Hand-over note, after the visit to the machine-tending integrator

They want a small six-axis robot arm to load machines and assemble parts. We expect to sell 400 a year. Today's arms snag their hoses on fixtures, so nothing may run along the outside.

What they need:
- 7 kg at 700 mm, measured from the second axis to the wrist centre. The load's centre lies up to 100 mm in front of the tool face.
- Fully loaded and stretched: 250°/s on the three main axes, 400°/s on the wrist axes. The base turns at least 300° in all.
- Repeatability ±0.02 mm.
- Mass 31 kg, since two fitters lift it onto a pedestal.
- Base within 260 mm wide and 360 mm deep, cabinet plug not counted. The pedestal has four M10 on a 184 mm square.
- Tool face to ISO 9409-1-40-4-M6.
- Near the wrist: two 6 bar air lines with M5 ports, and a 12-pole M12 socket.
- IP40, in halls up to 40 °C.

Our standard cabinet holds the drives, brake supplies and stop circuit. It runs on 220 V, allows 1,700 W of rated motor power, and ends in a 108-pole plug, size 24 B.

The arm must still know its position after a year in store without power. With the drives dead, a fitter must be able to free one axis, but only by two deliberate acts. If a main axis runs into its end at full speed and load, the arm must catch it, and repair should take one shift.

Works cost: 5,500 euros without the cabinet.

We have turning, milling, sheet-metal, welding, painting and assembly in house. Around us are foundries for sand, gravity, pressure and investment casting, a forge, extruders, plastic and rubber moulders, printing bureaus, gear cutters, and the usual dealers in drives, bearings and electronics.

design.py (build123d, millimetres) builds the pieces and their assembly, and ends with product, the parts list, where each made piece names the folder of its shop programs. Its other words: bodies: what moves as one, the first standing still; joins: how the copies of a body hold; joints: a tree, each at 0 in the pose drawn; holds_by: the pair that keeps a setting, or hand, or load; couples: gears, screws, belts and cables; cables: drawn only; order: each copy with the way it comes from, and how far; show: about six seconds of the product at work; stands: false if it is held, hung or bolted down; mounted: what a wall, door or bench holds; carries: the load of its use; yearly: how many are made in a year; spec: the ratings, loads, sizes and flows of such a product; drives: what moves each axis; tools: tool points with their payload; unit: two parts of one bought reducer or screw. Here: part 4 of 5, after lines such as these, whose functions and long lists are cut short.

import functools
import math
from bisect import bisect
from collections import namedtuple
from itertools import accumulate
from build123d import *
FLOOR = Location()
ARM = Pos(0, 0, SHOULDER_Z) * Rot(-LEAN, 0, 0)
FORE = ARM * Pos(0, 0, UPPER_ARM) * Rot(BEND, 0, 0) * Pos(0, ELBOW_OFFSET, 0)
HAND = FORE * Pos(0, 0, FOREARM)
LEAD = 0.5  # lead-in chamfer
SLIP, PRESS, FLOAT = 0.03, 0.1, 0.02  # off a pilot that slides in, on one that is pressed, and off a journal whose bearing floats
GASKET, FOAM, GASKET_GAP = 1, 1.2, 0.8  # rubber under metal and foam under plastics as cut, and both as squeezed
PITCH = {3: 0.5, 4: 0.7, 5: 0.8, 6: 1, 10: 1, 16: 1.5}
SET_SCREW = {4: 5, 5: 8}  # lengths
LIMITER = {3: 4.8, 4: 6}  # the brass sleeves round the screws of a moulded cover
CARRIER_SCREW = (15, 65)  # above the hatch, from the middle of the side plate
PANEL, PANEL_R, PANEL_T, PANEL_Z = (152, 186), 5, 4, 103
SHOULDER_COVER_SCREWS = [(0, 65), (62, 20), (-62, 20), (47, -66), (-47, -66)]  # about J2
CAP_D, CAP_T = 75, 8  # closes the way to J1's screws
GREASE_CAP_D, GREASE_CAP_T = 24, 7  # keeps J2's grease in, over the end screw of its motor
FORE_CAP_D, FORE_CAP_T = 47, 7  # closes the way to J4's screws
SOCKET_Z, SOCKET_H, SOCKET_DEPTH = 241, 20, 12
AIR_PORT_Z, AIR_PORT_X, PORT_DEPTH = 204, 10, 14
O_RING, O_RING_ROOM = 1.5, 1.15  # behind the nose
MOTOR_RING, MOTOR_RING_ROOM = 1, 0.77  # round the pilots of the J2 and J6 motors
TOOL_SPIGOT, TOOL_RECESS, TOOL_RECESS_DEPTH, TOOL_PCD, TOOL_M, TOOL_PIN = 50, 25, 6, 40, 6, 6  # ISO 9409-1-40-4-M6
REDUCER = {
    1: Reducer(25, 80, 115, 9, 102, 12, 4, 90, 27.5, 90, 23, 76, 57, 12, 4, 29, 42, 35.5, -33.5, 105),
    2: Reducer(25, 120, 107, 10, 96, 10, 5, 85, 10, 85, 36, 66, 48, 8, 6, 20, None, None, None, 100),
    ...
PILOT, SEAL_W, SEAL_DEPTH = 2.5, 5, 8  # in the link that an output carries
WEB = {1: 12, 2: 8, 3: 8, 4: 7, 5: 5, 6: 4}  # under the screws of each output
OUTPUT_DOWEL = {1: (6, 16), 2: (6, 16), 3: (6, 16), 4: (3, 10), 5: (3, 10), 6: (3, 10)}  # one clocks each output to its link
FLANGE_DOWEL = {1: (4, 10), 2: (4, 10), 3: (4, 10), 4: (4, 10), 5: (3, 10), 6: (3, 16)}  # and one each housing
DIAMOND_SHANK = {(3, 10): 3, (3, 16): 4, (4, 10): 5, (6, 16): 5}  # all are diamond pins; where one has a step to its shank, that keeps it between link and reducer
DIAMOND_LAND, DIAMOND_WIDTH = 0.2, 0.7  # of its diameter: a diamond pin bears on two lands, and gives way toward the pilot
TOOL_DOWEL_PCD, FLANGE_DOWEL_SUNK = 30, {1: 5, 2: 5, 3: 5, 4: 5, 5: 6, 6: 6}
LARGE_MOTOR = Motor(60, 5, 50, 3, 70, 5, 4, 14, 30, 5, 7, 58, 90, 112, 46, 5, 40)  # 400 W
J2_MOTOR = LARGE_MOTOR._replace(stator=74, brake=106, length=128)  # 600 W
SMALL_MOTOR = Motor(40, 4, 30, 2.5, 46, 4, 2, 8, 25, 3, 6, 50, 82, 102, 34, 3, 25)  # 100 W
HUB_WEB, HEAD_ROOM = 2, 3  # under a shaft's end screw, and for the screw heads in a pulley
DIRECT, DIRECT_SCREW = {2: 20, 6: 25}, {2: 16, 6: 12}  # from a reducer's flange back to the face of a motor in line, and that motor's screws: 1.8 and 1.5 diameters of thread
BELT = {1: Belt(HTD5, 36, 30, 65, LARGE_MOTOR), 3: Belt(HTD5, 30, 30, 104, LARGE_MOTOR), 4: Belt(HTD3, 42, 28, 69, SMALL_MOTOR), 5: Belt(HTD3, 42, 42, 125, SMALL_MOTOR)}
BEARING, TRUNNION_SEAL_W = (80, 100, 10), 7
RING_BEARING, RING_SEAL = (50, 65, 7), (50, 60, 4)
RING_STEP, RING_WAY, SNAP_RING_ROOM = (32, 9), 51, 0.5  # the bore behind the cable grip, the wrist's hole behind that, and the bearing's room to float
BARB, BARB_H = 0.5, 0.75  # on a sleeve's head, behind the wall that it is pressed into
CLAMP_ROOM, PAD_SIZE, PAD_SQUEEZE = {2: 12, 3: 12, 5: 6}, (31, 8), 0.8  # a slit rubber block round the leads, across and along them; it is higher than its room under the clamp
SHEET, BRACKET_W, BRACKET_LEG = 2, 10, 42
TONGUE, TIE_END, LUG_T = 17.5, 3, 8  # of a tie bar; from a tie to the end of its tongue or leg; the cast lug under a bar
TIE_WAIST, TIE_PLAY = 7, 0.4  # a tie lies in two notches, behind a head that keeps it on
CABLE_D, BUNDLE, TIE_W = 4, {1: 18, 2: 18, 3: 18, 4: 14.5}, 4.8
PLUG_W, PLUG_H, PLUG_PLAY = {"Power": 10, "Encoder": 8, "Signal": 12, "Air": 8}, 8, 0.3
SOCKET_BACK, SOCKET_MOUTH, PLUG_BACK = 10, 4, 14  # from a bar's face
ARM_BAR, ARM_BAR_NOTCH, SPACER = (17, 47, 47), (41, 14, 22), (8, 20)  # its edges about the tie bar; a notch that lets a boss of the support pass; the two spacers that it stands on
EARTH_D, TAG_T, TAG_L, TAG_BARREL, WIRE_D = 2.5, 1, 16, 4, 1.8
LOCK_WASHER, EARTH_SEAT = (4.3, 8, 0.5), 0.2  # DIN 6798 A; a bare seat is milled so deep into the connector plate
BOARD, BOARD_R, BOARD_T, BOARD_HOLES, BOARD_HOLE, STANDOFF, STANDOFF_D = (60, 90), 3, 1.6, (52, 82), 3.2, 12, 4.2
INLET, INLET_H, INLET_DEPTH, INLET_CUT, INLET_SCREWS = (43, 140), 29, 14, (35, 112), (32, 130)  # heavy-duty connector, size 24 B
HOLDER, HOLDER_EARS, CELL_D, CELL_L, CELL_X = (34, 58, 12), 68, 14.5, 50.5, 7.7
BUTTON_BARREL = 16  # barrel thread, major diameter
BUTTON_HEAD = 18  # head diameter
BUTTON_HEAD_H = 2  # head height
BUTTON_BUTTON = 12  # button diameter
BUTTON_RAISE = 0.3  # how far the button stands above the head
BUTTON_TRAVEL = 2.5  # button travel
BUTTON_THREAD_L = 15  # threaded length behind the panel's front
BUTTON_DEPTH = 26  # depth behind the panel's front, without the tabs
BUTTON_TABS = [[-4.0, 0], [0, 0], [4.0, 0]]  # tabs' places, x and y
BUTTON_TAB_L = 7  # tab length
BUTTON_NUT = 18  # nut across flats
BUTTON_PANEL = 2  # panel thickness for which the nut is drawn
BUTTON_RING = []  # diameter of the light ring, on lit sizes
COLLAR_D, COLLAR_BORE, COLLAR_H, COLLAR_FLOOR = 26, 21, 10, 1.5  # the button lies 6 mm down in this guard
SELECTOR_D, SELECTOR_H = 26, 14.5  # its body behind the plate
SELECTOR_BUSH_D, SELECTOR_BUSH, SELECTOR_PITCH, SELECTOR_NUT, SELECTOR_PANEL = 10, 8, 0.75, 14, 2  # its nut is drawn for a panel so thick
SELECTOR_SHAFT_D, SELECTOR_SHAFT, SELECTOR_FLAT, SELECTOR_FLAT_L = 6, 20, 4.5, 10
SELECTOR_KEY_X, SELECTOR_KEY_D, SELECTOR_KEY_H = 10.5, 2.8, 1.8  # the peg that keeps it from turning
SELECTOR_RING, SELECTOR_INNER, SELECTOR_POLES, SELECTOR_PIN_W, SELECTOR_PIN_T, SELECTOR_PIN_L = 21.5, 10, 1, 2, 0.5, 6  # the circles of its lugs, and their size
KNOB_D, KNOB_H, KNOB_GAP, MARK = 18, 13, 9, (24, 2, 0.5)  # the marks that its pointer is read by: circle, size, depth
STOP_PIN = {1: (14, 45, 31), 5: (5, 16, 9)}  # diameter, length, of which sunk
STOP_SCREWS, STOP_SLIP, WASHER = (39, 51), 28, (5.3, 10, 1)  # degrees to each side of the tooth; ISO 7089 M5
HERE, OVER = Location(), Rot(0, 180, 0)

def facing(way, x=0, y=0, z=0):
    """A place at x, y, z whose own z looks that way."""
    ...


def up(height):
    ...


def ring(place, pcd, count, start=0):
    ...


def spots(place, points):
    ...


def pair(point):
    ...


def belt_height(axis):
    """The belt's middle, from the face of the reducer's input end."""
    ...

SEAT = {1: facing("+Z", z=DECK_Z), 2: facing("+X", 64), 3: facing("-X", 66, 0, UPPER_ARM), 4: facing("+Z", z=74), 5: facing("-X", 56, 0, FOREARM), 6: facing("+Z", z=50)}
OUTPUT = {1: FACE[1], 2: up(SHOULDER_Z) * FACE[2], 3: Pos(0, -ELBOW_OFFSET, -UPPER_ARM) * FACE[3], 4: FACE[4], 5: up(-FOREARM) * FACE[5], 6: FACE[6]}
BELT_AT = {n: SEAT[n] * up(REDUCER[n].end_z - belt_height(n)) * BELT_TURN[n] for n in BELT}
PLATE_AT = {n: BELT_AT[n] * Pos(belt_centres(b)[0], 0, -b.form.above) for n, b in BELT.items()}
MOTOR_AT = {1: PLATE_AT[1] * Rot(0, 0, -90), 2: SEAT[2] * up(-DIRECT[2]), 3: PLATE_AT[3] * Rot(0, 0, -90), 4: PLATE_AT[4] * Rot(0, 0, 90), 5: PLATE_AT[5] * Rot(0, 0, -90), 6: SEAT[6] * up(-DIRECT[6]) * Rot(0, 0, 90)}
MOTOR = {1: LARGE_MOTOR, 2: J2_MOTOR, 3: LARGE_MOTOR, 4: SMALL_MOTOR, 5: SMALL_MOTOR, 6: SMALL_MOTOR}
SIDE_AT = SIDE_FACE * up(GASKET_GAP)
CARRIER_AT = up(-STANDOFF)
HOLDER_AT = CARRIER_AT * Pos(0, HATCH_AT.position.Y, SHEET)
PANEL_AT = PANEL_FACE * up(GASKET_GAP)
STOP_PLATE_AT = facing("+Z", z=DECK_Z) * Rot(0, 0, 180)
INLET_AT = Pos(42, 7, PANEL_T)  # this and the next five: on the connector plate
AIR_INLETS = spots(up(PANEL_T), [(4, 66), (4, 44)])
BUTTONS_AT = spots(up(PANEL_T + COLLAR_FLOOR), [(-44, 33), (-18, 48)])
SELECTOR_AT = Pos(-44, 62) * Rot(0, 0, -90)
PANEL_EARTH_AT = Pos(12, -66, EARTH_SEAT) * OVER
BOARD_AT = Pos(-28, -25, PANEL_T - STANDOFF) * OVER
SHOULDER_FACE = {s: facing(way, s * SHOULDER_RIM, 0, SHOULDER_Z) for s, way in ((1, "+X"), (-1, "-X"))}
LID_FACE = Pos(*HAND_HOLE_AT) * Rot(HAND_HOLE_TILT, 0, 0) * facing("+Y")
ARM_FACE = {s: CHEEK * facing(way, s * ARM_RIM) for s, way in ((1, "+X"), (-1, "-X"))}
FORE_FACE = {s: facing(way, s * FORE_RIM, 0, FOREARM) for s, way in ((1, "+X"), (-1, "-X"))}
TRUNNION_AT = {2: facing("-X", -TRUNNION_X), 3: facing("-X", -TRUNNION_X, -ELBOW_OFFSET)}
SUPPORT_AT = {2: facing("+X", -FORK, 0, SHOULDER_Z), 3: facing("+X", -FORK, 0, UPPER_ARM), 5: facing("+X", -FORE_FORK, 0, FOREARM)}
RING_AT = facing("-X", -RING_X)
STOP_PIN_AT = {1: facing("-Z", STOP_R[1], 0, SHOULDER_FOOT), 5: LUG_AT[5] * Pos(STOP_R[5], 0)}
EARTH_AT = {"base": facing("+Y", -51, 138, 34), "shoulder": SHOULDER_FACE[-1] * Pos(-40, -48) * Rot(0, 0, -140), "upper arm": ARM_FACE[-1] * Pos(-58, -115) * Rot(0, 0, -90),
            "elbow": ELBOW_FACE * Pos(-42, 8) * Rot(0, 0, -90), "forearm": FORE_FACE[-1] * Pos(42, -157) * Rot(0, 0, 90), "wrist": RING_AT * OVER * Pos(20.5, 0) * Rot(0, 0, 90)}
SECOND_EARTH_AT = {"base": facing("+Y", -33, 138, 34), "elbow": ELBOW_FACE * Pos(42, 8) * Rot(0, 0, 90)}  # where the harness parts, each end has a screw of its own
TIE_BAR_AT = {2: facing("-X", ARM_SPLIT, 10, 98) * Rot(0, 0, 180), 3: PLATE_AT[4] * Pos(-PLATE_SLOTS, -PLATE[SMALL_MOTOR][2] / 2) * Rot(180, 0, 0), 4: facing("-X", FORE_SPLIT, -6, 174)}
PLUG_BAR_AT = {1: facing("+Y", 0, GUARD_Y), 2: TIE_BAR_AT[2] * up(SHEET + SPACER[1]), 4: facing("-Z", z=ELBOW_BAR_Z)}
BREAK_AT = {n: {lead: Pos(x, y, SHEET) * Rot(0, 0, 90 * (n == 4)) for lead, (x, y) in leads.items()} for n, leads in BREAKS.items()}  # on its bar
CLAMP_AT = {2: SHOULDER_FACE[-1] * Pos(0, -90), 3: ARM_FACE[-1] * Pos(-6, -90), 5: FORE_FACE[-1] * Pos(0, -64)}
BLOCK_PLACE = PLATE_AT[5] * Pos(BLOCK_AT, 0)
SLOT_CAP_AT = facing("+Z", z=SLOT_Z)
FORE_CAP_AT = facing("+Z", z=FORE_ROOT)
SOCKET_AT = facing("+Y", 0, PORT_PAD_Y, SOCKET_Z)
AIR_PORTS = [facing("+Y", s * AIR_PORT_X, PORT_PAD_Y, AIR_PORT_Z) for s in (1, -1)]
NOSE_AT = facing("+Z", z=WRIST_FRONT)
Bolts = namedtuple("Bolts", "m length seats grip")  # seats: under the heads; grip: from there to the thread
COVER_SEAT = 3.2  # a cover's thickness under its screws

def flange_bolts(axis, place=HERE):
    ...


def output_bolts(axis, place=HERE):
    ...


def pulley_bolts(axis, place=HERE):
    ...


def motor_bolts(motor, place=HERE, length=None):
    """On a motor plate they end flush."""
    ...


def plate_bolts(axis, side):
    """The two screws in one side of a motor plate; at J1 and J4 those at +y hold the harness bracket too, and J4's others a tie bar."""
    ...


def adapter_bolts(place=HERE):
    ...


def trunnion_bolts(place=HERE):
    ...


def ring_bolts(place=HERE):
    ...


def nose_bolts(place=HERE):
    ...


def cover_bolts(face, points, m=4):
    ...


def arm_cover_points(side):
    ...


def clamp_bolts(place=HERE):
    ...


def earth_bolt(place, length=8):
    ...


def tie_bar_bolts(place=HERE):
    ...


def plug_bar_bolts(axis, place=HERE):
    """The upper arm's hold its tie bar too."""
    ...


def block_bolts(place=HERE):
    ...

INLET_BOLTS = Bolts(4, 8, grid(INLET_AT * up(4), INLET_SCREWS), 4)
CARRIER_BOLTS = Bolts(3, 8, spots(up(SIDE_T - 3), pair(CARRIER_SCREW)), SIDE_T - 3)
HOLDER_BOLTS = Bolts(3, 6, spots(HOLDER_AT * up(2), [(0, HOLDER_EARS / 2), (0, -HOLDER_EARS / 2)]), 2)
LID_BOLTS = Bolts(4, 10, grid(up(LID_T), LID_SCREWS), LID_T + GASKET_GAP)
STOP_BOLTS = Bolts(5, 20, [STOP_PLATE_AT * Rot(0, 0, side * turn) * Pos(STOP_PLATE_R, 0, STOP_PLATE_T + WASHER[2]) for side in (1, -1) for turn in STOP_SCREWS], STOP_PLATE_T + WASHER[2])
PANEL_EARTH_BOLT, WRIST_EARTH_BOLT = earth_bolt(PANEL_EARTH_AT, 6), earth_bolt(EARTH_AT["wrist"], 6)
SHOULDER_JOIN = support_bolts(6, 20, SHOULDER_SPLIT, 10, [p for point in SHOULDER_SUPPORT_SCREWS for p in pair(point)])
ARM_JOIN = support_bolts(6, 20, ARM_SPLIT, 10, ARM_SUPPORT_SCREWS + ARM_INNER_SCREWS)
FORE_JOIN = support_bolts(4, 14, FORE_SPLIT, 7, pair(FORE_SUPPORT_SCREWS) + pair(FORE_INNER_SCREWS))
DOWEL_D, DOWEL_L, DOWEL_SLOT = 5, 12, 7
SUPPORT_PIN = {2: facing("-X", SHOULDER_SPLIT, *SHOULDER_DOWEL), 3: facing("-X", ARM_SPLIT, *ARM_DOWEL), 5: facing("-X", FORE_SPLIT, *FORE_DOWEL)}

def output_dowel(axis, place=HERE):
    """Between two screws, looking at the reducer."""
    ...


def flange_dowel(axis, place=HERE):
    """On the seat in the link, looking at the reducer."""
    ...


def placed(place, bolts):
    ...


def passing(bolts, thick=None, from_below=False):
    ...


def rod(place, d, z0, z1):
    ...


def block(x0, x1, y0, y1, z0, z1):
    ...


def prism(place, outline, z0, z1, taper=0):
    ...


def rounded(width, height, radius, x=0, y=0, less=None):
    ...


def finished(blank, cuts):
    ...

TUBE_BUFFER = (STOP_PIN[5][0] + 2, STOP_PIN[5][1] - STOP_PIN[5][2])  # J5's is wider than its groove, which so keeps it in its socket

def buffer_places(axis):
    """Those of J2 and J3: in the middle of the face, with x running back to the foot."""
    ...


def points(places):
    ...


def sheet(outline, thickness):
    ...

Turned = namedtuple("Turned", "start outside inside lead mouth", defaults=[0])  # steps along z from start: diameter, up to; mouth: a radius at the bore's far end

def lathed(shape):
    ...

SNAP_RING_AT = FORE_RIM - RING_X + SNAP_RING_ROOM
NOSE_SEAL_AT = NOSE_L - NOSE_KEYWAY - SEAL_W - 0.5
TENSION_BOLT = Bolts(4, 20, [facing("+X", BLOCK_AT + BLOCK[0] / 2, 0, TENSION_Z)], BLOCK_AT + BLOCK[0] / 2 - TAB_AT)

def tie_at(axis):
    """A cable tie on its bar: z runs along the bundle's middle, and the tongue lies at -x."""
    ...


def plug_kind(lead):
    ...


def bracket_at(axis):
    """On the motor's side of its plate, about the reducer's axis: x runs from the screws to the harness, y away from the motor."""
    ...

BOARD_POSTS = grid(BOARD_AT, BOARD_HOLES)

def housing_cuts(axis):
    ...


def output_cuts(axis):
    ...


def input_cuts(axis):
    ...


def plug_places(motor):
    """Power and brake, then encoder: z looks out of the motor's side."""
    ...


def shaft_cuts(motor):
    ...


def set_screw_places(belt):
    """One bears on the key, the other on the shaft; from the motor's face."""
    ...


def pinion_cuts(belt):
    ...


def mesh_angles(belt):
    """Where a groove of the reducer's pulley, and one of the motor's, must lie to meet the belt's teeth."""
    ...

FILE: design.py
def make_diamond_pin(d, length, shank):
    """Its round shank is pressed into the link, with its lands across the radius: so it clocks a reducer that its pilot centres."""
    land, half = DIAMOND_LAND * d / 2, DIAMOND_WIDTH * d / 2
    with BuildPart() as pin:
        add(lathed(Turned(0, [(DIAMOND_SHANK[d, length], shank), (d - SLIP, length)], [(0, length)], d / 10)))
        with BuildSketch(Plane.XY.offset(shank)):
            Circle(d)
            Polygon((half, 0), (land, d / 2), (-land, d / 2), (-half, 0), (-land, -d / 2), (land, -d / 2), align=None, mode=Mode.SUBTRACT)
        extrude(amount=length - shank, mode=Mode.SUBTRACT)
    return pin.part


def make_standoff():
    return lathed(Turned(0, [(STANDOFF_D, STANDOFF)], [(3, STANDOFF)], 0))


def make_tube_buffer():
    d, length = TUBE_BUFFER
    return lathed(Turned(0, [(d + 2 * PRESS, length)], [(round(0.4 * d), length)], 0))


def make_cable_tie(axis):
    """Drawn tight round the harness, in the notches of a bracket's leg or a bar's tongue."""
    r, back, half = BUNDLE[axis] / 2, -BUNDLE[axis] / 2 - SHEET, TIE_WAIST / 2
    with BuildSketch() as held:
        with BuildLine():
            ThreePointArc((0, r), (r, 0), (0, -r))
            Polyline((0, -r), (-r, -half), (back, -half), (back, half), (-r, half), (0, r))
        make_face()
    with BuildSketch() as strap:
        offset(held.sketch, 1)
        with Locations((r + 2, 0)):
            Rectangle(4, 5)
        add(held.sketch, mode=Mode.SUBTRACT)
    return sheet(strap.sketch, TIE_W)


# ---------------------------------------------------------------- bought: connectors and batteries
def make_inlet_housing():
    with BuildPart() as housing:
        extrude(rounded(*INLET, 3), amount=INLET_BOLTS.grip)
        extrude(rounded(INLET[0] - 2, INLET_CUT[1] + 8, 4), amount=INLET_H)
        extrude(rounded(INLET_CUT[0] - 1, INLET_CUT[1] - 1, 2), amount=INLET_H, mode=Mode.SUBTRACT)
    return finished(housing.part, [passing(placed(INLET_AT.inverse(), INLET_BOLTS))])


def make_inlet_insert():
    with BuildPart() as insert:
        with Locations(up(-INLET_DEPTH)):
            add(prism(HERE, rounded(INLET_CUT[0] - 1, INLET_CUT[1] - 1, 2), 0, INLET_DEPTH + INLET_H - 10))
        with Locations(up(INLET_H - 10)):
            with GridLocations(4.6, 5.2, 6, 18):
                Cylinder(0.8, 9, align=(Align.CENTER, Align.CENTER, Align.MIN))
    return insert.part


def make_inlet_lever():
    """A stirrup over one end of the housing."""
    half, y = INLET[0] / 2 - 1, INLET_CUT[1] / 2
    with BuildPart() as lever:
        with BuildSketch(Plane.YZ):
            Polygon((y - 32, 12), (y - 14, 10), (y + 12, 22), (y + 12, 32), (y - 8, 34), (y - 18, 38), (y - 30, 34), align=None)
            fillet(vertices(), 3)
        extrude(amount=half + 2, both=True)
        add(block(-half, half, 0, y + 7, 0, 50), mode=Mode.SUBTRACT)
    return lever.part


def panel_fitting(shape, across, height):
    """A turned body with a hexagon that stands on z = 0."""
    with BuildPart() as body:
        add(lathed(shape))
        with BuildSketch():
            RegularPolygon(across / 2, 6, major_radius=False)
            Circle(across / 3, mode=Mode.SUBTRACT)
        extrude(amount=height)
    return body.part


def make_user_socket():
    """M12, with its cap screwed on."""
    return panel_fitting(Turned(-SOCKET_DEPTH, [(12, -8), (16, 4), (13, 9), (16, SOCKET_H)], [(0, SOCKET_H)], LEAD), 18, 4)


def make_air_port():
    """M5 outside, a push-in collet for 4 mm tube inside."""
    return panel_fitting(Turned(-PORT_DEPTH, [(8, -8), (10, 4)], [(CABLE_D, 6 - PORT_DEPTH), (2.5, -1), (5, 4)], 0.3), 12, 4)


def keyed(kind, less):
    """A plug's nose, with one corner taken off."""
    with BuildSketch() as outline:
        Rectangle(PLUG_W[kind] - less, PLUG_H - less)
        chamfer(outline.vertices().group_by(Axis.X)[0].sort_by(Axis.Y)[0], 1.5)
    return outline.sketch


def barb(place, rise):
    """A ramp that stands out along x, from its catching face at z = 0."""
    return place * Solid.extrude(Face(Wire.make_polygon([(-0.3, -1.5, 0), (rise, -1.5, 0), (0, -1.5, 2), (-0.3, -1.5, 2)])), (0, 3, 0))


def make_socket(kind):
    """It snaps into its bar from behind. That for air is a union, with a push-in collet at each end."""
    width, back, mouth = PLUG_W[kind], SOCKET_BACK, PLUG_BACK if kind == "Air" else SOCKET_MOUTH
    with BuildPart() as socket:
        with Locations(up(-back)):
            Box(width, PLUG_H, back + mouth, align=(Align.CENTER, Align.CENTER, Align.MIN))
        with Locations(up(-SHEET)):
            Box(width + 2, PLUG_H + 2, 1.5, align=(Align.CENTER, Align.CENTER, Align.MAX))
        add([barb(place, PLUG_PLAY / 2 + BARB) for place in ring(up(0.1), PLUG_H, 2, 90)])
        if kind == "Air":
            add([rod(HERE, 2.5, -back, mouth), rod(HERE, CABLE_D, -back, 0), rod(HERE, CABLE_D, mouth - back, mouth)], mode=Mode.SUBTRACT)
        else:
            add([prism(HERE, keyed(kind, 2), -back / 2, mouth), block(0, width, -1.7, 1.7, 0.2, 2.6)], mode=Mode.SUBTRACT)
    return socket.part


def make_plug(kind):
    with BuildPart() as plug:
        with Locations(up(SOCKET_MOUTH)):
            Box(PLUG_W[kind], PLUG_H, PLUG_BACK - SOCKET_MOUTH, align=(Align.CENTER, Align.CENTER, Align.MIN))
        add(prism(HERE, keyed(kind, 2.2), 0.2 - SOCKET_BACK / 2, SOCKET_MOUTH))
        add(barb(Pos(PLUG_W[kind] / 2 - 1.1, 0, 2.5) * Rot(180, 0, 0), BARB + 0.1))  # its latch
    return plug.part


def make_selector_body():
    with BuildPart() as body:
        with Locations((0, 0, -SELECTOR_H * 0.3)):
            Cylinder(SELECTOR_D / 2 - 0.8, SELECTOR_H * 0.6)
        with Locations((0, 0, -SELECTOR_H * 0.8)):
            Cylinder(SELECTOR_D / 2, SELECTOR_H * 0.4)  # contact wafer
        with PolarLocations(SELECTOR_D / 2, 2, start_angle=90):  # clips that hold the wafer
            with Locations((-1, 0, -SELECTOR_H * 0.45)):
                Box(2, 5, SELECTOR_H * 0.5)
        with Locations((0, 0, SELECTOR_BUSH / 2)):
            Cylinder(SELECTOR_BUSH_D / 2, SELECTOR_BUSH)
        chamfer(body.edges().group_by(Axis.Z)[-1], 0.5)
        with Locations((SELECTOR_KEY_X, 0, SELECTOR_KEY_H / 2)):
            Cylinder(SELECTOR_KEY_D / 2, SELECTOR_KEY_H)
        with Locations((0, 0, SELECTOR_BUSH / 2)):
            Cylinder(SELECTOR_SHAFT_D / 2 + 0.05, 2 * SELECTOR_BUSH, mode=Mode.SUBTRACT)
    return body.part


def make_selector_shaft():
    with BuildPart() as shaft:
        with Locations((0, 0, (SELECTOR_SHAFT - SELECTOR_BUSH / 2) / 2)):
            Cylinder(SELECTOR_SHAFT_D / 2, SELECTOR_SHAFT + SELECTOR_BUSH / 2)
        chamfer(shaft.edges().group_by(Axis.Z)[-1], 0.5)
        with Locations((0, SELECTOR_FLAT, SELECTOR_SHAFT - SELECTOR_FLAT_L / 2)):  # flat for the knob
            Box(2 * SELECTOR_SHAFT_D, SELECTOR_SHAFT_D, SELECTOR_FLAT_L, mode=Mode.SUBTRACT)
    return shaft.part


def make_selector_nut():
    with BuildPart() as nut:
        with BuildSketch(Plane.XY.offset(SELECTOR_PANEL)):
            Circle(SELECTOR_NUT / 2 + 1)
            Circle(SELECTOR_BUSH_D / 2, mode=Mode.SUBTRACT)
        extrude(amount=0.5)  # washer
        with BuildSketch(Plane.XY.offset(SELECTOR_PANEL + 0.5)):
            RegularPolygon(SELECTOR_NUT / 2, 6, major_radius=False)
            Circle(SELECTOR_BUSH_D / 2, mode=Mode.SUBTRACT)
        extrude(amount=2)
    return nut.part


def make_selector_terminals():
    with BuildPart() as terminals:
        with Locations((0, 0, -SELECTOR_H - SELECTOR_PIN_L / 2)):
            with PolarLocations(SELECTOR_RING / 2, 12, start_angle=15):
                Box(SELECTOR_PIN_T, SELECTOR_PIN_W, SELECTOR_PIN_L)
            with PolarLocations(SELECTOR_INNER / 2, SELECTOR_POLES, start_angle=15):
                Box(SELECTOR_PIN_T, SELECTOR_PIN_W, SELECTOR_PIN_L)
    return terminals.part


def make_selector_knob():
    """It is pushed onto the shaft's flat; a rib is its pointer."""
    with BuildPart() as knob:
        add(lathed(Turned(KNOB_GAP, [(KNOB_D, KNOB_GAP + KNOB_H)], [(SELECTOR_SHAFT_D, SELECTOR_SHAFT), (0, KNOB_GAP + KNOB_H)], LEAD)))
        add(block(-SELECTOR_SHAFT_D / 2, SELECTOR_SHAFT_D / 2, SELECTOR_FLAT - SELECTOR_SHAFT_D / 2, SELECTOR_SHAFT_D, SELECTOR_SHAFT - SELECTOR_FLAT_L, SELECTOR_SHAFT))
        add(block(-1, 1, -KNOB_D / 2 - 1.5, 1 - KNOB_D / 2, KNOB_GAP, KNOB_GAP + KNOB_H))
    return knob.part


def make_button_body():
    with BuildPart() as body:
        with Locations((0, 0, BUTTON_HEAD_H / 2)):
            Cylinder(BUTTON_HEAD / 2, BUTTON_HEAD_H)
        chamfer(body.edges().sort_by(Axis.Z)[-1], 0.8)
        with Locations((0, 0, -BUTTON_THREAD_L / 2)):
            Cylinder(BUTTON_BARREL / 2, BUTTON_THREAD_L)
        with Locations((0, 0, -BUTTON_DEPTH / 2)):
            Cylinder(BUTTON_BARREL / 2 - 1, BUTTON_DEPTH)  # plastic switch block
        with Locations(*[(x, y, -BUTTON_DEPTH - BUTTON_TAB_L / 2) for x, y in BUTTON_TABS]):
            Box(0.5, 2.2 if BUTTON_BARREL < 14 else 2.8, BUTTON_TAB_L)
        with Locations(*[Location((x, y, -BUTTON_DEPTH - BUTTON_TAB_L + 2), (0, 90, 0)) for x, y in BUTTON_TABS]):
            Cylinder(0.6, 1, mode=Mode.SUBTRACT)
        for ring in BUTTON_RING:  # light ring round the button
            with Locations((0, 0, BUTTON_HEAD_H)):
                Cylinder(ring / 2, 0.5, mode=Mode.SUBTRACT)
        with Locations((0, 0, BUTTON_HEAD_H - 2.6 - BUTTON_TRAVEL)):
            Cylinder(BUTTON_BUTTON / 2 + 0.1, 9, align=(Align.CENTER, Align.CENTER, Align.MIN), mode=Mode.SUBTRACT)
    return body.part


def make_button_button():
    with BuildPart() as button:
        with Locations((0, 0, BUTTON_HEAD_H - 2.5)):
            Cylinder(BUTTON_BUTTON / 2, 2.5 + BUTTON_RAISE, align=(Align.CENTER, Align.CENTER, Align.MIN))
        fillet(button.edges().sort_by(Axis.Z)[-1], 0.25)
    return button.part


def make_button_nut():
    with BuildPart() as nut:
        with BuildSketch(Plane.XY.offset(-BUTTON_PANEL)):
            RegularPolygon(BUTTON_NUT / 2, 6, major_radius=False)
            Circle(BUTTON_BARREL / 2 + 0.04, mode=Mode.SUBTRACT)
        extrude(amount=-3)
    return nut.part


def make_earth_tag():
    with BuildPart() as tag:
        with BuildSketch():
            Circle(4)
            Rectangle(TAG_BARREL, TAG_L, align=(Align.CENTER, Align.MIN))
            Circle(2.15, mode=Mode.SUBTRACT)
        extrude(amount=TAG_T)
        add(block(-TAG_BARREL / 2, TAG_BARREL / 2, TAG_L / 2, TAG_L, 0, TAG_BARREL))
    return tag.part


CELL_PLACES = [facing("+Y", side * CELL_X, -CELL_L / 2, HOLDER_BOLTS.grip + CELL_D / 2) for side in (1, -1)]


def make_battery_holder():
    with BuildPart() as tray:
        extrude(rounded(*HOLDER[:2], 1), amount=HOLDER[2])
        extrude(rounded(10, HOLDER_EARS + 9, 4), amount=HOLDER_BOLTS.grip)
        add([rod(place, CELL_D + 0.2, 0, CELL_L) for place in CELL_PLACES], mode=Mode.SUBTRACT)
    return finished(tray.part, [passing(placed(HOLDER_AT.inverse(), HOLDER_BOLTS))])


def make_cell():
    return lathed(Turned(0, [(CELL_D, CELL_L - 1.2), (5, CELL_L)], [(0, CELL_L)], 0.4))


# ---------------------------------------------------------------- parts list
def threads_of(cuts):
    return [{"male": False, "d": cut.d, "pitch": PITCH[cut.d], "from": point(place), "to": point(place * up(-cut.depth))} for cut in cuts if cut.kind == "tap" for place in cut.places]


def stud(m, length):
    return [{"male": True, "d": m, "pitch": PITCH[m], "from": [0, 0, 0], "to": [0, 0, -length]}]


def point(place):
    return [round(v, 3) for v in place.position]


def way(place):
    return [round(v, 5) for v in Plane(place).z_dir]


def made(name, material, finish):
    return {name: {"folder": name.lower().replace(" ", "_"), "material": material, "finish": finish}}


def bought(name, what, material, finish, grams, threads=(), **more):
    return {name: {"bought": what, "material": material, "finish": finish, "grams": grams, **({"threads": threads} if threads else {}), **more}}


WHITE, BLACK = "#f1f1f0", "#232324"
MOTOR_NAME = {LARGE_MOTOR: "400 W motor", J2_MOTOR: "600 W motor", SMALL_MOTOR: "100 W motor"}
MOTOR_GRAMS = {LARGE_MOTOR: (720, 260, 400, 100), J2_MOTOR: (940, 340, 430, 100), SMALL_MOTOR: (280, 85, 190, 50)}  # stator, rotor, brake, encoder
REDUCER_GRAMS = {1: (980, 370, 350), 2: (960, 390, 170), 3: (630, 255, 240), 4: (480, 180, 200), 5: (210, 95, 115), 6: (270, 105, 60)}  # housing, output, wave generator
MOTOR_TORQUE, EFFICIENCY = {LARGE_MOTOR: 1.27, J2_MOTOR: 1.91, SMALL_MOTOR: 0.32}, 0.8  # N m for good, which is also what the brake holds; three times as much at peak
LIMITS = {1: (82, 113, 178), 2: (87, 140, 217), 3: (52, 64, 107), 4: (21, 34, 44), 5: (15, 19, 29), 6: (7, 9, 23)}  # N m of each reducer: at 2000 rpm, as lasting load, to start and stop
BELT_PEAK = {4: 34}  # N m at the joint, where the belt sets the limit
MOTOR_AMPS = {LARGE_MOTOR: 2.8, J2_MOTOR: 4.2, SMALL_MOTOR: 1.1}  # for good
RATIO = {n: r.ratio * (BELT[n].wheel / BELT[n].pinion if n in BELT else 1) for n, r in REDUCER.items()}
PER_AMP = {n: MOTOR_TORQUE[motor] / MOTOR_AMPS[motor] * RATIO[n] * EFFICIENCY for n, motor in MOTOR.items()}  # N m at the joint
CURRENT_LIMIT = {n: math.floor(100 * BELT_PEAK.get(n, LIMITS[n][2]) / PER_AMP[n]) / 100 for n in MOTOR}  # A, set in each drive: its gearing bears less than its motor can give
# J1's crossed roller carries the arm alone, so the controller plans every move within its tilting moment: the stretched arm starts and stops J2 with 180 N m at most (256 N m of tilt),
# and with 7 kg it turns J1 at 300 degrees a second at most (251); drawn in, it has J1's full speed. Only an emergency stop takes J2's peak (308), a fifth of what dents the races.
TILT_LIMIT = 258  # N m
BUILD = {1: f"high torque, sealed hollow shaft, tilting moment {TILT_LIMIT} N m", 2: "high torque, keyed hub and face O-ring", 3: "high torque, sealed hollow shaft",
         4: "high torque, hollow shaft with non-contact seals", 5: "ultra-flat, hollow shaft with non-contact seals", 6: "high torque, keyed hub and face O-ring"}
SPEED = {1: 355, 2: 280, 3: 355, 4: 480, 5: 450, 6: 705}  # degrees a second: motors to 6000 rpm, reducers of size 25 to 5600
WHEEL_NAME = {1: "J1 pulley", 3: "J3 pulley", 4: "Wrist pulley", 5: "Wrist pulley"}
PINION_NAME = {1: "400 W motor pulley", 3: "400 W motor pulley", 4: "100 W motor pulley", 5: "J5 motor pulley"}
PLATE_NAME = {1: "Large motor plate", 3: "Large motor plate", 4: "J4 motor plate", 5: "J5 motor plate"}
SEAL = {n: (r.nose if n < 6 else TOOL_SPIGOT, r.seal, SEAL_W) for n, r in REDUCER.items()}
TRUNNION_SEAL = (*BEARING[:2], TRUNNION_SEAL_W)


def seal_entry(name, size):
    return bought(name, "rotary shaft seal {} x {} x {}, NBR".format(*size), "rubber NBR", "black rubber", round(size[0] * size[2] / 25))


def pin_entry(name, d, length):
    return bought(name, f"hardened dowel pin {d} m6 x {length}, steel, ISO 8734", "hardened steel, 60 HRC", "ground steel", round(d * d * length / 162, 1))


PIECES = made("Base", "aluminium A356", BLACK + " paint")  # the foundry heat treats all castings to T6 before they are cut
for name in ("Shoulder", "Shoulder support", "Upper arm", "Arm support", "Elbow housing", "Forearm", "Forearm support", "Wrist body"):
    PIECES |= made(name, "aluminium A356", WHITE + " paint")
for name in ("Shoulder cover", "Belt cover", "Harness cover", "Elbow cover", "Forearm cover"):
    PIECES |= made(name, "ABS", WHITE + " plastic")
PIECES |= made("Battery hatch", "ABS", BLACK + " plastic")
for name in ("Shoulder gasket", "Arm gasket", "Elbow gasket", "Forearm gasket"):
    PIECES |= made(name, "foam", "light grey rubber")  # closed-cell EPDM
PIECES |= made("Hatch gasket", "foam", "black rubber")
for name in ("Panel gasket", "Side gasket", "Bottom gasket", "Lid gasket", "Cable grip", "J2 clamp pad", "J3 clamp pad", "J5 clamp pad"):
    PIECES |= made(name, "rubber NBR", "black rubber")
for name in ("Trunnion", "Wrist ring"):
    PIECES |= made(name, "steel C45", "ground steel")
PIECES |= made("Nose", "aluminium 6061-T6", "black anodised aluminium") | made("Tool flange", "steel C45", "blackened steel")
for name in ("J2 adapter", "J6 adapter", "Tension block"):
    PIECES |= made(name, "aluminium 6061-T6", "aluminium")
for name in ("J1 pulley", "J3 pulley", "Wrist pulley"):
    PIECES |= made(name, "aluminium 6061-T6", "grey anodised aluminium")
for name in ("J1 sleeve", "J4 sleeve", "Trunnion liner", "Wrist liner", "J2 buffer", "J3 buffer"):
    PIECES |= made(name, "acetal (POM)", "white plastic")
for name in ("Large motor plate", "J4 motor plate", "J5 motor plate", "J1 bracket", "J4 bracket", "Harness clamp", "Tie bar", "Battery carrier"):
    PIECES |= made(name, "mild steel S235", "zinc steel")
PIECES |= made("Connector plate", "aluminium 5052-H32", BLACK + " paint") | made("Bottom plate", "aluminium 5052-H32", BLACK + " paint")
for name in ("Belt guard", "Arm plug bar", "Elbow plug bar"):
    PIECES |= made(name, "aluminium 5052-H32", "aluminium")
PIECES |= made("Stop plate", "structural steel S355", "zinc steel") | made("Button guard", "acetal (POM)", "black plastic") | made("Shoulder lid", "aluminium 5052-H32", WHITE + " paint")
PIECES |= made("Side plate", "aluminium 5052-H32", BLACK + " paint") | made("Encoder board", "FR4", "green plastic")
for motor, name in MOTOR_NAME.items():
    what, grams = f"AC servo motor {name[:5]} 220 V 3000 rpm {MOTOR_TORQUE[motor]} N m, {motor.frame} mm frame, with shaft seal, 24 V brake of {MOTOR_TORQUE[motor]} N m, absolute encoder and plugs", MOTOR_GRAMS[motor]
    PIECES |= bought(name + " stator", what, "aluminium", "dark grey paint", grams[0]) | bought(name + " rotor", what, "steel", "bright steel", grams[1], threads_of(shaft_cuts(motor)))
    PIECES |= bought(name + " brake", what, "steel", "blackened steel", grams[2]) | bought(name + " encoder", what, "PA6", "#b02020 plastic", grams[3]) | bought(name + " plug", what, "PA6", "black plastic", 8)
for n, r in REDUCER.items():
    what = f"strain wave reducer size {r.size} with crossed roller bearing, {BUILD[n]}, {r.ratio} to 1, flange {r.flange}"
    what, grams = what + ", {} N m at 2000 rpm, {} lasting, {} to start and stop".format(*LIMITS[n]), REDUCER_GRAMS[n]
    PIECES |= bought(f"J{n} reducer housing", what, "alloy steel", "grey steel", grams[0], threads_of(housing_cuts(n)))
    PIECES |= bought(f"J{n} flexspline", what, "alloy steel", "bright steel", grams[1], threads_of(output_cuts(n)))
    PIECES |= bought(f"J{n} wave generator", what, "alloy steel", "bright steel", grams[2], threads_of(input_cuts(n))) | seal_entry(f"J{n} seal", SEAL[n])
for n, b in BELT.items():
    form, length = b.form, b.teeth * b.form.pitch
    PIECES |= bought(f"J{n} belt", f"timing belt round-tooth {form.pitch} mm, {form.width} wide, endless, {length} long, {b.teeth} teeth", "rubber", "black rubber", round(length * form.width * form.pitch / 1500), flexible=True)
    PIECES |= bought(PINION_NAME[n], f"timing pulley HTD {form.pitch}M, {b.pinion} teeth, {form.width} mm belt, bore {b.motor.shaft}, keyway", "aluminium 6061", "aluminium",
                     {1: 70, 3: 70, 4: 18, 5: 33}[n], threads_of(pinion_cuts(b)))
for name, size, grams in (("Trunnion bearing", BEARING, (70, 62, 19)), ("Wrist bearing", RING_BEARING, (24, 20, 7))):
    what = "thin section bearing {} x {} x {}, radial, clearance C4".format(*size)
    PIECES |= bought(name + " outer ring", what, "bearing steel", "ground steel", grams[0]) | bought(name + " inner ring", what, "bearing steel", "ground steel", grams[1])
    PIECES |= bought(name + " balls", what, "steel balls in a brass cage", "brass", grams[2])
for n, (d, length, _) in STOP_PIN.items():
    PIECES |= pin_entry(f"J{n} stop pin", d, length)
for (d, length), shank in DIAMOND_SHANK.items():
    PIECES |= bought(f"Dowel {d}x{length}", f"hardened diamond locating pin {d} x {length}, steel, shank {shank} m6, relieved head", "hardened steel, 60 HRC", "ground steel", round(d * shank * length / 190, 1))
PIECES |= bought("J5 buffer", "hollow polyurethane spring {0} x 3 x {1}, 90 Shore A".format(*TUBE_BUFFER), "polyurethane rubber", "red rubber", 0.3)
for kind, poles in (("Power", "6 poles, 250 V 8 A"), ("Encoder", "6 poles, 50 V 2 A"), ("Signal", "12 poles, 50 V 2 A")):
    PIECES |= bought(kind + " socket", f"wire-to-wire connector, keyed, snap-in panel socket, {poles}", "PA6", "black plastic", 2)
    PIECES |= bought(kind + " plug", f"wire-to-wire connector, keyed, latching plug, {poles}", "PA6", "black plastic", 2)
for n in BUNDLE:
    PIECES |= bought(f"J{n} cable tie", "cable tie 4.8 x 200, nylon, 220 N", "PA6", "black plastic", 1, flexible=True)
for m, d in LIMITER.items():
    PIECES |= bought(f"Cover sleeve M{m}", f"compression limiter for M{m}, {d} x {GASKET_GAP + COVER_SEAT:g}, knurled brass", "brass", "brass", round(d / 12, 1))
BUTTON_NAME = f"panel push button {BUTTON_BARREL} mm, momentary, flush, 3 A"
SELECTOR_NAME = "rotary switch, 12 positions, 1 pole, M10 bush, solder lugs"  # its stop ring is set to seven
INLET_NAME = "heavy-duty connector size 24 B, bulkhead housing with two levers and crimp insert of 108 poles and earth, 250 V 10 A"

PIECES |= (seal_entry("Trunnion seal", TRUNNION_SEAL) | seal_entry("Wrist ring seal", RING_SEAL)
           | bought("Shoulder end cap", f"sealing end cap {CAP_D} x {CAP_T}, NBR on steel", "rubber NBR", WHITE + " rubber", 38)
           | bought("Forearm end cap", f"sealing end cap {FORE_CAP_D} x {FORE_CAP_T}, NBR on steel", "rubber NBR", WHITE + " rubber", 18)
           | bought("Grease cap", f"sealing end cap {GREASE_CAP_D} x {GREASE_CAP_T}, NBR on steel", "rubber NBR", "black rubber", 5)
           | bought("Air union", "push-in union for 4 mm tube, snap-in panel mount, 10 bar", "acetal (POM)", "grey plastic", 3)
           | bought("Spacer", "aluminium spacer {} x 4.5 x {}".format(*SPACER), "aluminium", "aluminium", 1.9)
           | bought("Selector body", SELECTOR_NAME, "PA6", "black plastic", 8.5, [{"male": True, "d": SELECTOR_BUSH_D, "pitch": SELECTOR_PITCH, "from": [0, 0, 0.5], "to": [0, 0, SELECTOR_BUSH]}])
           | bought("Selector shaft", SELECTOR_NAME, "PA6", "white plastic", 0.8) | bought("Selector knob", f"push-on pointer knob {KNOB_D} mm for a 6 mm shaft with a flat", "ABS", "black plastic", 3)
           | bought("Selector nut", SELECTOR_NAME, "brass", "nickel", 2.1, [{"male": False, "d": SELECTOR_BUSH_D, "pitch": SELECTOR_PITCH, "from": [0, 0, SELECTOR_PANEL], "to": [0, 0, SELECTOR_PANEL + 2.4]}])
           | bought("Selector terminals", SELECTOR_NAME, "brass", "nickel", 0.8)
           | bought("Brake button body", BUTTON_NAME, "stainless steel 304", "stainless steel", 13.7, [stud(BUTTON_BARREL, BUTTON_THREAD_L)[0] | {"pitch": 1}])
           | bought("Brake button", BUTTON_NAME, "stainless steel 304", "stainless steel", 2.3)
           | bought("Brake button nut", BUTTON_NAME, "nickel brass", "nickel", 2.4, [{"male": False, "d": BUTTON_BARREL, "pitch": 1, "from": [0, 0, -BUTTON_PANEL], "to": [0, 0, -BUTTON_PANEL - 3]}])
           | bought("Snap ring", "flat snap ring for shafts SW 50 x 1.5, groove 48.8 x 1.6", "spring steel", "blackened steel", 4, flexible=True)
           | bought("Inlet housing", INLET_NAME, "aluminium", BLACK + " paint", 130) | bought("Inlet insert", INLET_NAME, "PC", "grey plastic", 120) | bought("Inlet lever", INLET_NAME, "stainless steel", "bright steel", 25)
           | bought("User socket", "circular connector M12 A, 12 pins, panel, front mount, 30 V, 1.5 A, with cap", "brass", "chrome", 28, stud(16, 8))
           | bought("Air port", "bulkhead air fitting M10 x 1, M5 port to 4 mm push-in, 10 bar", "brass", "chrome", 8, stud(10, 8))
           | bought("Earth tag", "ring terminal M4, for one or two wires of 1.5 mm2", "copper", "tin", 1)
           | bought("Earth washer", "serrated lock washer M4, DIN 6798 A, {} x {} x {}".format(*LOCK_WASHER), "spring steel", "zinc steel", 0.13)
           | bought("Battery holder", "battery holder 2 x AA, one minus lead, and a plus lead with a PTC fuse for each cell", "PP", "black plastic", 14)
           | bought("Lithium cell", "lithium thionyl chloride primary cell AA, 3.6 V 2.4 Ah", "steel", "#6a3fa0 plastic", 18)
           | {"Nose O-ring": {"bought": f"ORING {REDUCER[6].flange}x{O_RING}"}, "Standoff": {"bought": f"STANDOFF M3x{STANDOFF}"}, "Washer M5": {"bought": "ISO7089 M5"}, "Support dowel": {"bought": f"ISO2338 {DOWEL_D}x{DOWEL_L}"},
              "J2 O-ring": {"bought": f"ORING {J2_MOTOR.pilot}x{MOTOR_RING}"}, "J6 O-ring": {"bought": f"ORING {SMALL_MOTOR.pilot}x{MOTOR_RING}"}}
           | {f"Set screw M{m}": {"bought": f"ISO4026 M{m}x{length}"} for m, length in SET_SCREW.items()})

# ---------------------------------------------------------------- where each copy stands, in the order of assembly
LINK = {"base": FLOOR, "shoulder": FLOOR, "upper arm": ARM, "elbow": FORE, "forearm": FORE, "wrist": HAND, "flange": HAND}
HOUSED_IN = {1: "base", 2: "upper arm", 3: "upper arm", 4: "elbow", 5: "forearm", 6: "wrist"}
BOLTED_TO = {1: "shoulder", 2: "shoulder", 3: "elbow", 4: "forearm", 5: "wrist", 6: "flange"}
CHAIN = list(LINK)
MAIN_PIECE = dict(zip(CHAIN, ("Base-1", "Shoulder-1", "Upper arm-1", "Elbow housing-1", "Forearm-1", "Wrist body-1", "Tool flange-1")))
PLACES, BODIES, JOINS, DRIVE = {}, {link: [] for link in LINK}, [], {n: {} for n in REDUCER}
LEFT, RIGHT, TOP = (facing(name) for name in ("-X", "+X", "+Z"))
OUT = 320  # far enough to be clear of the robot


def copies(piece, link, places, body=None):
    """Stands copies of a piece at places in a link, and gives their names."""
    known = PLACES.setdefault(piece, [])
    names = [f"{piece}-{len(known) + k + 1}" for k in range(len(places))]
    known += [LINK[link] * place for place in places]
    BODIES.setdefault(body or link, []).extend(names)
    return names


def put(names, link="base", side=None, travel=OUT):
    return {"put": names, **({"from": way(LINK[link] * side), "travel": travel} if side else {})}


def start(piece, link, place=HERE, body=None):
    return put(copies(piece, link, [place], body))


def fit(piece, link, places, side=None, body=None, join=None, travel=OUT):
    """Puts copies in along their own z, or from a side; join is the copy that holds them, and how."""
    names = copies(piece, link, places, body)
    JOINS.extend([name, *join] for name in names if join)
    return put(names, link, side or places[0], travel)


def screw(link, *sets, body=None, travel=OUT, bright=False):
    """Those that show on the white links are zinc plated."""
    steps = []
    for bolts in sets:
        name = f"{'Plated screw' if bright else 'Screw'} M{bolts.m}x{bolts.length}"
        PIECES.setdefault(name, {"bought": f"ISO4762 M{bolts.m}x{bolts.length}", "finish": "zinc steel" if bright else "blackened steel"})
        steps.append(fit(name, link, bolts.seats, body=body, travel=travel))
    return steps


def group(name, steps, link, side, travel=OUT):
    return [{"group": name, "steps": steps}, put(["@" + name], link, side, travel)]


def motor_unit(n):
    """A motor with its shaft turned so that its pulley meets the belt's teeth."""
    link, motor, name, parts = HOUSED_IN[n], MOTOR[n], MOTOR_NAME[MOTOR[n]], DRIVE[n]
    parts["shaft"] = PLATE_AT[n] * Rot(0, 0, mesh_angles(BELT[n])[1]) if n in BELT else MOTOR_AT[n]
    [parts["stator"]], [parts["rotor"]] = copies(name + " stator", link, [MOTOR_AT[n]]), copies(name + " rotor", link, [parts["shaft"]], f"J{n} rotor")
    return [parts["stator"], parts["rotor"], *copies(name + " brake", link, [MOTOR_AT[n]]), *copies(name + " encoder", link, [MOTOR_AT[n]]),
            *copies(name + " plug", link, [MOTOR_AT[n] * place for place in plug_places(motor)])]


def input_at(n):
    if n not in BELT:
        return MOTOR_AT[n] * up(DIRECT[n])
    return BELT_AT[n] * Rot(0, 0, mesh_angles(BELT[n])[0]) * (OVER if n in (3, 5) else HERE) * up(belt_height(n) - REDUCER[n].end_z)


def reducer_unit(n):
    return [*copies(f"J{n} reducer housing", HOUSED_IN[n], [SEAT[n]]), *copies(f"J{n} flexspline", BOLTED_TO[n], [OUTPUT[n] * up(-REDUCER[n].face)]),
            *copies(f"J{n} wave generator", HOUSED_IN[n], [input_at(n)], f"J{n} input" if n in BELT else f"J{n} rotor")]


def dowel(link, place, size, sunk_in, held_by):
    return fit("Dowel {}x{}".format(*size), link, [place * up(-sunk_in)], join=(held_by, "press"), travel=30)


def flange_pin(n):
    return dowel(HOUSED_IN[n], flange_dowel(n, SEAT[n]), FLANGE_DOWEL[n], FLANGE_DOWEL_SUNK[n], MAIN_PIECE[HOUSED_IN[n]])


def output_pin(n):
    return dowel(BOLTED_TO[n], output_dowel(n, OUTPUT[n]), OUTPUT_DOWEL[n], OUTPUT_DOWEL[n][1] / 2, MAIN_PIECE[BOLTED_TO[n]])


def tie(n, link, place, held_by):
    names = copies(f"J{n} cable tie", link, [place])
    JOINS.append([*names, held_by, "tie"])
    return {"put": names, "in_place": "tied"}


PLUG_BAR = {1: ("Belt guard", "base"), 2: ("Arm plug bar", "upper arm"), 4: ("Elbow plug bar", "elbow")}
SOCKETS = {n: {} for n in PLUG_BAR}


def sockets(n):
    """The sockets are snapped into their bar outside the link, and the bar is screwed in; the elbow's goes past the cover's bosses first."""
    (name, link), place = PLUG_BAR[n], PLUG_BAR_AT[n]
    steps = [start(name, link, place)]
    for lead, spot in BREAK_AT[n].items():
        steps.append(fit("Air union" if lead[0] == "air" else plug_kind(lead) + " socket", link, [place * spot], place * OVER, join=(name + "-1", "snap"), travel=30))
        SOCKETS[n][lead] = steps[-1]["put"][0]
    steps = group(name.lower(), steps, link, place)
    if n == 4:
        steps[-1] = {"put": steps[-1]["put"], "path": [[round(v, 2) for v in (FORE * Pos(*move)).position - FORE.position] for move in ((0, -16, 0), (0, 0, -120))]}
    return steps + screw(link, plug_bar_bolts(n, place))


def plugs(n):
    return [fit(plug_kind(lead) + " plug", PLUG_BAR[n][1], [PLUG_BAR_AT[n] * spot], join=(SOCKETS[n][lead], "snap"), travel=12) for lead, spot in BREAK_AT[n].items() if lead[0] != "air"]


def tie_bar(n):
    """It gets its tie on the bench, which is drawn tight when the harness is in."""
    link = CHAIN[n]
    bar = start("Tie bar", link, TIE_BAR_AT[n])
    steps = group(f"J{n} tie bar", [bar, tie(n, link, tie_at(n), bar["put"][0])], link, TIE_BAR_AT[n])
    if n == 2:
        return [*steps, fit("Spacer", link, tie_bar_bolts(TIE_BAR_AT[n]).seats, travel=60), *sockets(2)]
    return steps if n == 3 else steps + screw(link, tie_bar_bolts(TIE_BAR_AT[n]))


def belted_reducer(n):
    """A hollow reducer gets its pulley on the bench, and is then bolted into its link."""
    link, end, body = HOUSED_IN[n], input_at(n) * up(REDUCER[n].end_z), f"J{n} input"
    steps = [put(reducer_unit(n)), fit(WHEEL_NAME[n], link, [end], end * OVER, body), *screw(link, pulley_bolts(n, end), body=body)]
    DRIVE[n]["wheel"], bolts = steps[1]["put"][0], flange_bolts(n, SEAT[n])
    return [flange_pin(n), *group(f"J{n} reducer", steps, link, bolts.seats[0]), *screw(link, bolts)]


def belted_motor(n):
    """A motor gets plate, pulley and belt on the bench; the belt slides over the reducer's pulley as they go in."""
    link, belt, body, inside = HOUSED_IN[n], BELT[n], f"J{n} rotor", n in (1, 4)
    steps = [put(motor_unit(n)), fit(PLATE_NAME[n], link, [PLATE_AT[n]]), *screw(link, motor_bolts(belt.motor, MOTOR_AT[n])), fit(PINION_NAME[n], link, [DRIVE[n]["shaft"]], body=body)]
    DRIVE[n]["pinion"] = steps[-1]["put"][0]
    steps += [fit(f"Set screw M{belt.form.set_m}", link, [DRIVE[n]["shaft"] * place], body=body, travel=60) for place in set_screw_places(belt)]
    steps += [{"put": copies(f"J{n} belt", link, [BELT_AT[n]]), "in_place": "threaded"}]
    steps = group(f"J{n} motor", steps, link, PLATE_AT[n] * OVER if inside else PLATE_AT[n])
    if inside:
        arm = [start(f"J{n} bracket", link, bracket_at(n)), tie(n, link, bracket_at(n) * up(BRACKET_LEG - TIE_END - TIE_W), f"J{n} bracket-1")]
        steps += group(f"J{n} harness bracket", arm, link, bracket_at(n)) + (tie_bar(3) if n == 4 else [])
    return steps + screw(link, plate_bolts(n, 1), plate_bolts(n, -1))


def direct_drive(n):
    """Reducer, adapter and motor in line; the shaft's end screw goes in through the output."""
    link, motor = HOUSED_IN[n], MOTOR[n]
    steps = [put(reducer_unit(n)), fit(f"J{n} adapter", link, [SEAT[n]], SEAT[n] * OVER), *(screw(link, adapter_bolts(SEAT[n])) if n == 2 else [])]
    steps += [fit(f"J{n} O-ring", link, [MOTOR_AT[n] * up(MOTOR_RING_ROOM / 2)], SEAT[n] * OVER), put(motor_unit(n), link, SEAT[n] * OVER), *screw(link, motor_bolts(motor, MOTOR_AT[n], DIRECT_SCREW[n]))]
    steps += screw(link, Bolts(motor.end_m, 10, [MOTOR_AT[n] * up(motor.reach + HUB_WEB)], HUB_WEB), body=f"J{n} rotor")
    return [flange_pin(n), *group(f"J{n} drive", steps, link, SEAT[n]), *screw(link, flange_bolts(n, SEAT[n]))]


def output_seal(n):
    link = BOLTED_TO[n]
    return fit(f"J{n} seal", link, [OUTPUT[n] * up(-PILOT - SEAL_W)], OUTPUT[n] * OVER, join=(MAIN_PIECE[link], "press"), travel=140 if n == 2 else OUT)


def stop_pin(n, link):
    return fit(f"J{n} stop pin", link, [STOP_PIN_AT[n] * up(-STOP_PIN[n][2])], join=(MAIN_PIECE[link], "press"))


def buffers(n):
    return fit(f"J{n} buffer", CHAIN[n], buffer_places(n), join=(MAIN_PIECE[CHAIN[n]], "press"))


def support_dowel(n, link):
    return fit("Support dowel", link, [SUPPORT_PIN[n] * up(-DOWEL_L / 2)], join=(MAIN_PIECE[link], "press"))


def trunnion(n):
    link, place = CHAIN[n], TRUNNION_AT[n]
    journal = fit("Trunnion", link, [place])
    return [journal, *screw(link, trunnion_bolts(place)), fit("Trunnion liner", link, [place], join=(journal["put"][0], "press"))]


def bearing(name, link, place, turns_with, casting, side):
    """It is pressed into its support, which is warmed to 100 C, and floats on its journal, so that it doesn't strain the reducer."""
    rings = copies(name + " outer ring", link, [place]) + copies(name + " inner ring", link, [place], turns_with)
    JOINS.append([rings[0], casting, "press"])
    return put(rings + copies(name + " balls", link, [place]), link, side)


def support(n, name, link, turns_with, bolts):
    """A support gets bearing and seal on the bench, and slides onto its trunnion and dowel."""
    seat, casting = SUPPORT_AT[n], name + "-1"
    steps = [start(name, link), bearing("Trunnion bearing", link, seat * up(-TRUNNION_SEAL_W - BEARING[2]), turns_with, casting, seat),
             fit("Trunnion seal", link, [seat * OVER], seat, join=(casting, "press"))]
    return [*group(name.lower(), steps, link, LEFT), *screw(link, bolts, bright=True)]


def clamp(n, link):
    pad = CLAMP_AT[n] * Pos(0, -PAD_SIZE[1] / 2, -CLAMP_ROOM[n] / 2) * Rot(-90, 0, 0)
    return [fit(f"J{n} clamp pad", link, [pad], CLAMP_AT[n]), fit("Harness clamp", link, [CLAMP_AT[n]]), *screw(link, clamp_bolts(CLAMP_AT[n]))]


def earth(link, place=None, bolt=None):
    """The tag lies on bare metal, which is masked for painting."""
    place = place or EARTH_AT[link]
    return [fit("Earth tag", link, [place]), fit("Earth washer", link, [place * up(TAG_T)]), *screw(link, bolt or earth_bolt(place))]


def gasket(name, link, face, flipped=False):
    thick = FOAM if PIECES[name]["material"] == "foam" else GASKET
    lie = face * up((GASKET_GAP - thick) / 2)
    return fit(name, link, [lie * up(thick) * OVER if flipped else lie], face)


def cover(name, seal, link, face, holes, m=4, flipped=False):
    """A moulded cover gets its sleeves on the bench."""
    shell = start(name, link, face * up(GASKET_GAP))
    sleeves = fit(f"Cover sleeve M{m}", link, spots(face, holes), face * OVER, join=(shell["put"][0], "press"), travel=20)
    return [gasket(seal, link, face, flipped), *group(shell["put"][0].lower(), [shell, sleeves], link, face), *screw(link, cover_bolts(face, holes, m), bright=link != "base")]


def side_steps():
    """The cells' holder hangs behind the side plate's window."""
    posts, holder = spots(SIDE_AT * CARRIER_AT, pair(CARRIER_SCREW)), SIDE_AT * HOLDER_AT
    return [start("Battery carrier", "base", SIDE_AT * CARRIER_AT), fit("Standoff", "base", posts, SIDE_AT * OVER, join=("Battery carrier-1", "press")),
            fit("Battery holder", "base", [holder]), *screw("base", placed(SIDE_AT, HOLDER_BOLTS)), fit("Side plate", "base", [SIDE_AT]), *screw("base", placed(SIDE_AT, CARRIER_BOLTS))]


def panel_steps():
    inlet, at = PANEL_AT * INLET_AT, lambda places: [PANEL_AT * place for place in places]
    unit = copies("Inlet housing", "base", [inlet]) + copies("Inlet insert", "base", [inlet])
    posts = at(spots(up(PANEL_T), points(BOARD_POSTS)))
    return [start("Connector plate", "base", PANEL_AT), fit("Standoff", "base", [post * OVER for post in posts], PANEL_AT, join=("Connector plate-1", "press")),
            put(unit, "base", inlet), *screw("base", placed(PANEL_AT, INLET_BOLTS)), fit("Inlet lever", "base", [inlet, inlet * Rot(0, 0, 180)]), fit("Air port", "base", at(AIR_INLETS)),
            fit("Button guard", "base", at([place * up(-COLLAR_FLOOR) for place in BUTTONS_AT])),
            put(copies("Brake button body", "base", at(BUTTONS_AT)) + copies("Brake button", "base", at(BUTTONS_AT[:1]), "brake button") + copies("Brake button", "base", at(BUTTONS_AT[1:]), "second brake button"), "base", PANEL_AT),
            fit("Brake button nut", "base", at([place * up(BUTTON_PANEL - PANEL_T - COLLAR_FLOOR) for place in BUTTONS_AT]), PANEL_AT * OVER),
            put([name for part in ("body", "terminals", "shaft") for name in copies("Selector " + part, "base", at([SELECTOR_AT]), "brake selector" if part == "shaft" else None)], "base", PANEL_AT * OVER),
            fit("Selector nut", "base", at([SELECTOR_AT * up(PANEL_T - SELECTOR_PANEL)])), fit("Selector knob", "base", at([SELECTOR_AT]), body="brake selector", join=("Selector shaft-1", "press")),
            *earth("base", PANEL_AT * PANEL_EARTH_AT, placed(PANEL_AT, PANEL_EARTH_BOLT)),
            fit("Encoder board", "base", at([BOARD_AT])), *screw("base", Bolts(3, 6, [post * up(BOARD_T) for post in at(BOARD_POSTS)], BOARD_T))]


ORDER = [
    start("Base", "base"), *belted_reducer(1), fit("Stop plate", "base", [STOP_PLATE_AT]), fit("Washer M5", "base", [seat * up(-WASHER[2]) for seat in STOP_BOLTS.seats]),
    *screw("base", STOP_BOLTS), *belted_motor(1),
    # shoulder
    *group("shoulder", [start("Shoulder", "shoulder"), output_pin(1), output_pin(2), output_seal(1), output_seal(2), stop_pin(1, "shoulder"),
                        support_dowel(2, "shoulder")], "shoulder", TOP),
    *screw("shoulder", output_bolts(1, OUTPUT[1])), fit("J1 sleeve", "shoulder", [OUTPUT[1]], join=("Shoulder-1", "press"), travel=380),
    fit("Shoulder end cap", "shoulder", [SLOT_CAP_AT], join=("Shoulder-1", "press")),
    # upper arm; the motors of J2 and J3 go in with their pigtails plugged on, whose sockets are snapped into the plug bar while the waist is open
    *group("upper arm", [start("Upper arm", "upper arm"), buffers(2), *direct_drive(2), *trunnion(2), *belted_reducer(3), *belted_motor(3), *tie_bar(2),
                         support_dowel(3, "upper arm")], "upper arm", LEFT),
    *screw("shoulder", output_bolts(2, OUTPUT[2])), fit("Grease cap", "shoulder", [OUTPUT[2] * up(WEB[2])], join=("Shoulder-1", "press")),
    *support(2, "Shoulder support", "shoulder", "upper arm", SHOULDER_JOIN),
    # elbow
    *group("elbow", [start("Elbow housing", "elbow"), buffers(3), output_pin(3), output_seal(3), *trunnion(3)], "elbow", LEFT),
    *screw("elbow", output_bolts(3, OUTPUT[3])), *support(3, "Arm support", "upper arm", "elbow", ARM_JOIN), *belted_reducer(4), *belted_motor(4),
    # forearm
    *group("forearm", [start("Forearm", "forearm"), output_pin(4), output_seal(4), stop_pin(5, "forearm"), support_dowel(5, "forearm"),
                       fit("User socket", "forearm", [SOCKET_AT]), fit("Air port", "forearm", AIR_PORTS)], "forearm", TOP),
    *screw("forearm", output_bolts(4, OUTPUT[4]), travel=360), fit("J4 sleeve", "forearm", [OUTPUT[4]], join=("Forearm-1", "press"), travel=420),
    fit("Forearm end cap", "forearm", [FORE_CAP_AT], join=("Forearm-1", "press")), *tie_bar(4), *belted_reducer(5), *belted_motor(5),
    fit("Tension block", "forearm", [BLOCK_PLACE]), *screw("forearm", block_bolts(BLOCK_PLACE)), *screw("forearm", placed(PLATE_AT[5], TENSION_BOLT), travel=TENSION_BOLT.length + 1),
    # wrist
    *group("wrist", [start("Wrist body", "wrist"), buffers(5), output_pin(5), output_seal(5)], "wrist", LEFT), *screw("wrist", output_bolts(5, OUTPUT[5])),
    *group("wrist ring", [start("Wrist ring", "wrist", RING_AT), *earth("wrist", bolt=WRIST_EARTH_BOLT)], "wrist", LEFT), *screw("wrist", ring_bolts(RING_AT)),
    *direct_drive(6), fit("Nose O-ring", "wrist", [NOSE_AT * up(O_RING_ROOM / 2)]), fit("Nose", "wrist", [NOSE_AT]), *screw("wrist", nose_bolts(NOSE_AT)),
    fit("J6 seal", "wrist", [NOSE_AT * up(NOSE_SEAL_AT + SEAL_W) * OVER], NOSE_AT, join=("Nose-1", "press")),
    *group("tool flange", [start("Tool flange", "flange", OUTPUT[6]), output_pin(6)], "flange", TOP), *screw("flange", output_bolts(6, OUTPUT[6])),
    *group("forearm support", [start("Forearm support", "forearm"), fit("Wrist ring seal", "forearm", [SUPPORT_AT[5] * OVER], SUPPORT_AT[5], join=("Forearm support-1", "press")),
                               bearing("Wrist bearing", "forearm", FORE_FACE[-1] * up(-RING_BEARING[2]), "wrist", "Forearm support-1", LEFT)], "forearm", LEFT),
    *screw("forearm", FORE_JOIN, bright=True), fit("Snap ring", "wrist", [RING_AT * up(SNAP_RING_AT)], join=("Wrist ring-1", "snap")),
    # the harness is laid, through the hand hole over J1; it is plugged, clamped and earthed; then all is closed
    *sockets(1), *plugs(1), *plugs(2), *sockets(4), *plugs(4),
    *clamp(2, "shoulder"), *clamp(3, "upper arm"), *clamp(5, "forearm"), fit("Cable grip", "wrist", [RING_AT * up(RING_STEP[1])], join=("Wrist ring-1", "press")),
    fit("Wrist liner", "wrist", [RING_AT], join=("Wrist ring-1", "press")),
    *[step for link in CHAIN[:5] for step in earth(link)], *[step for link, place in SECOND_EARTH_AT.items() for step in earth(link, place)],
    gasket("Lid gasket", "shoulder", LID_FACE), fit("Shoulder lid", "shoulder", [LID_FACE * up(GASKET_GAP)]), *screw("shoulder", placed(LID_FACE * up(GASKET_GAP), LID_BOLTS), bright=True),
    *[step for side in (1, -1) for step in cover("Shoulder cover", "Shoulder gasket", "shoulder", SHOULDER_FACE[side], SHOULDER_COVER_SCREWS)],
    *cover("Belt cover", "Arm gasket", "upper arm", ARM_FACE[1], arm_cover_points(1)),
    *cover("Harness cover", "Arm gasket", "upper arm", ARM_FACE[-1], arm_cover_points(-1), flipped=True),
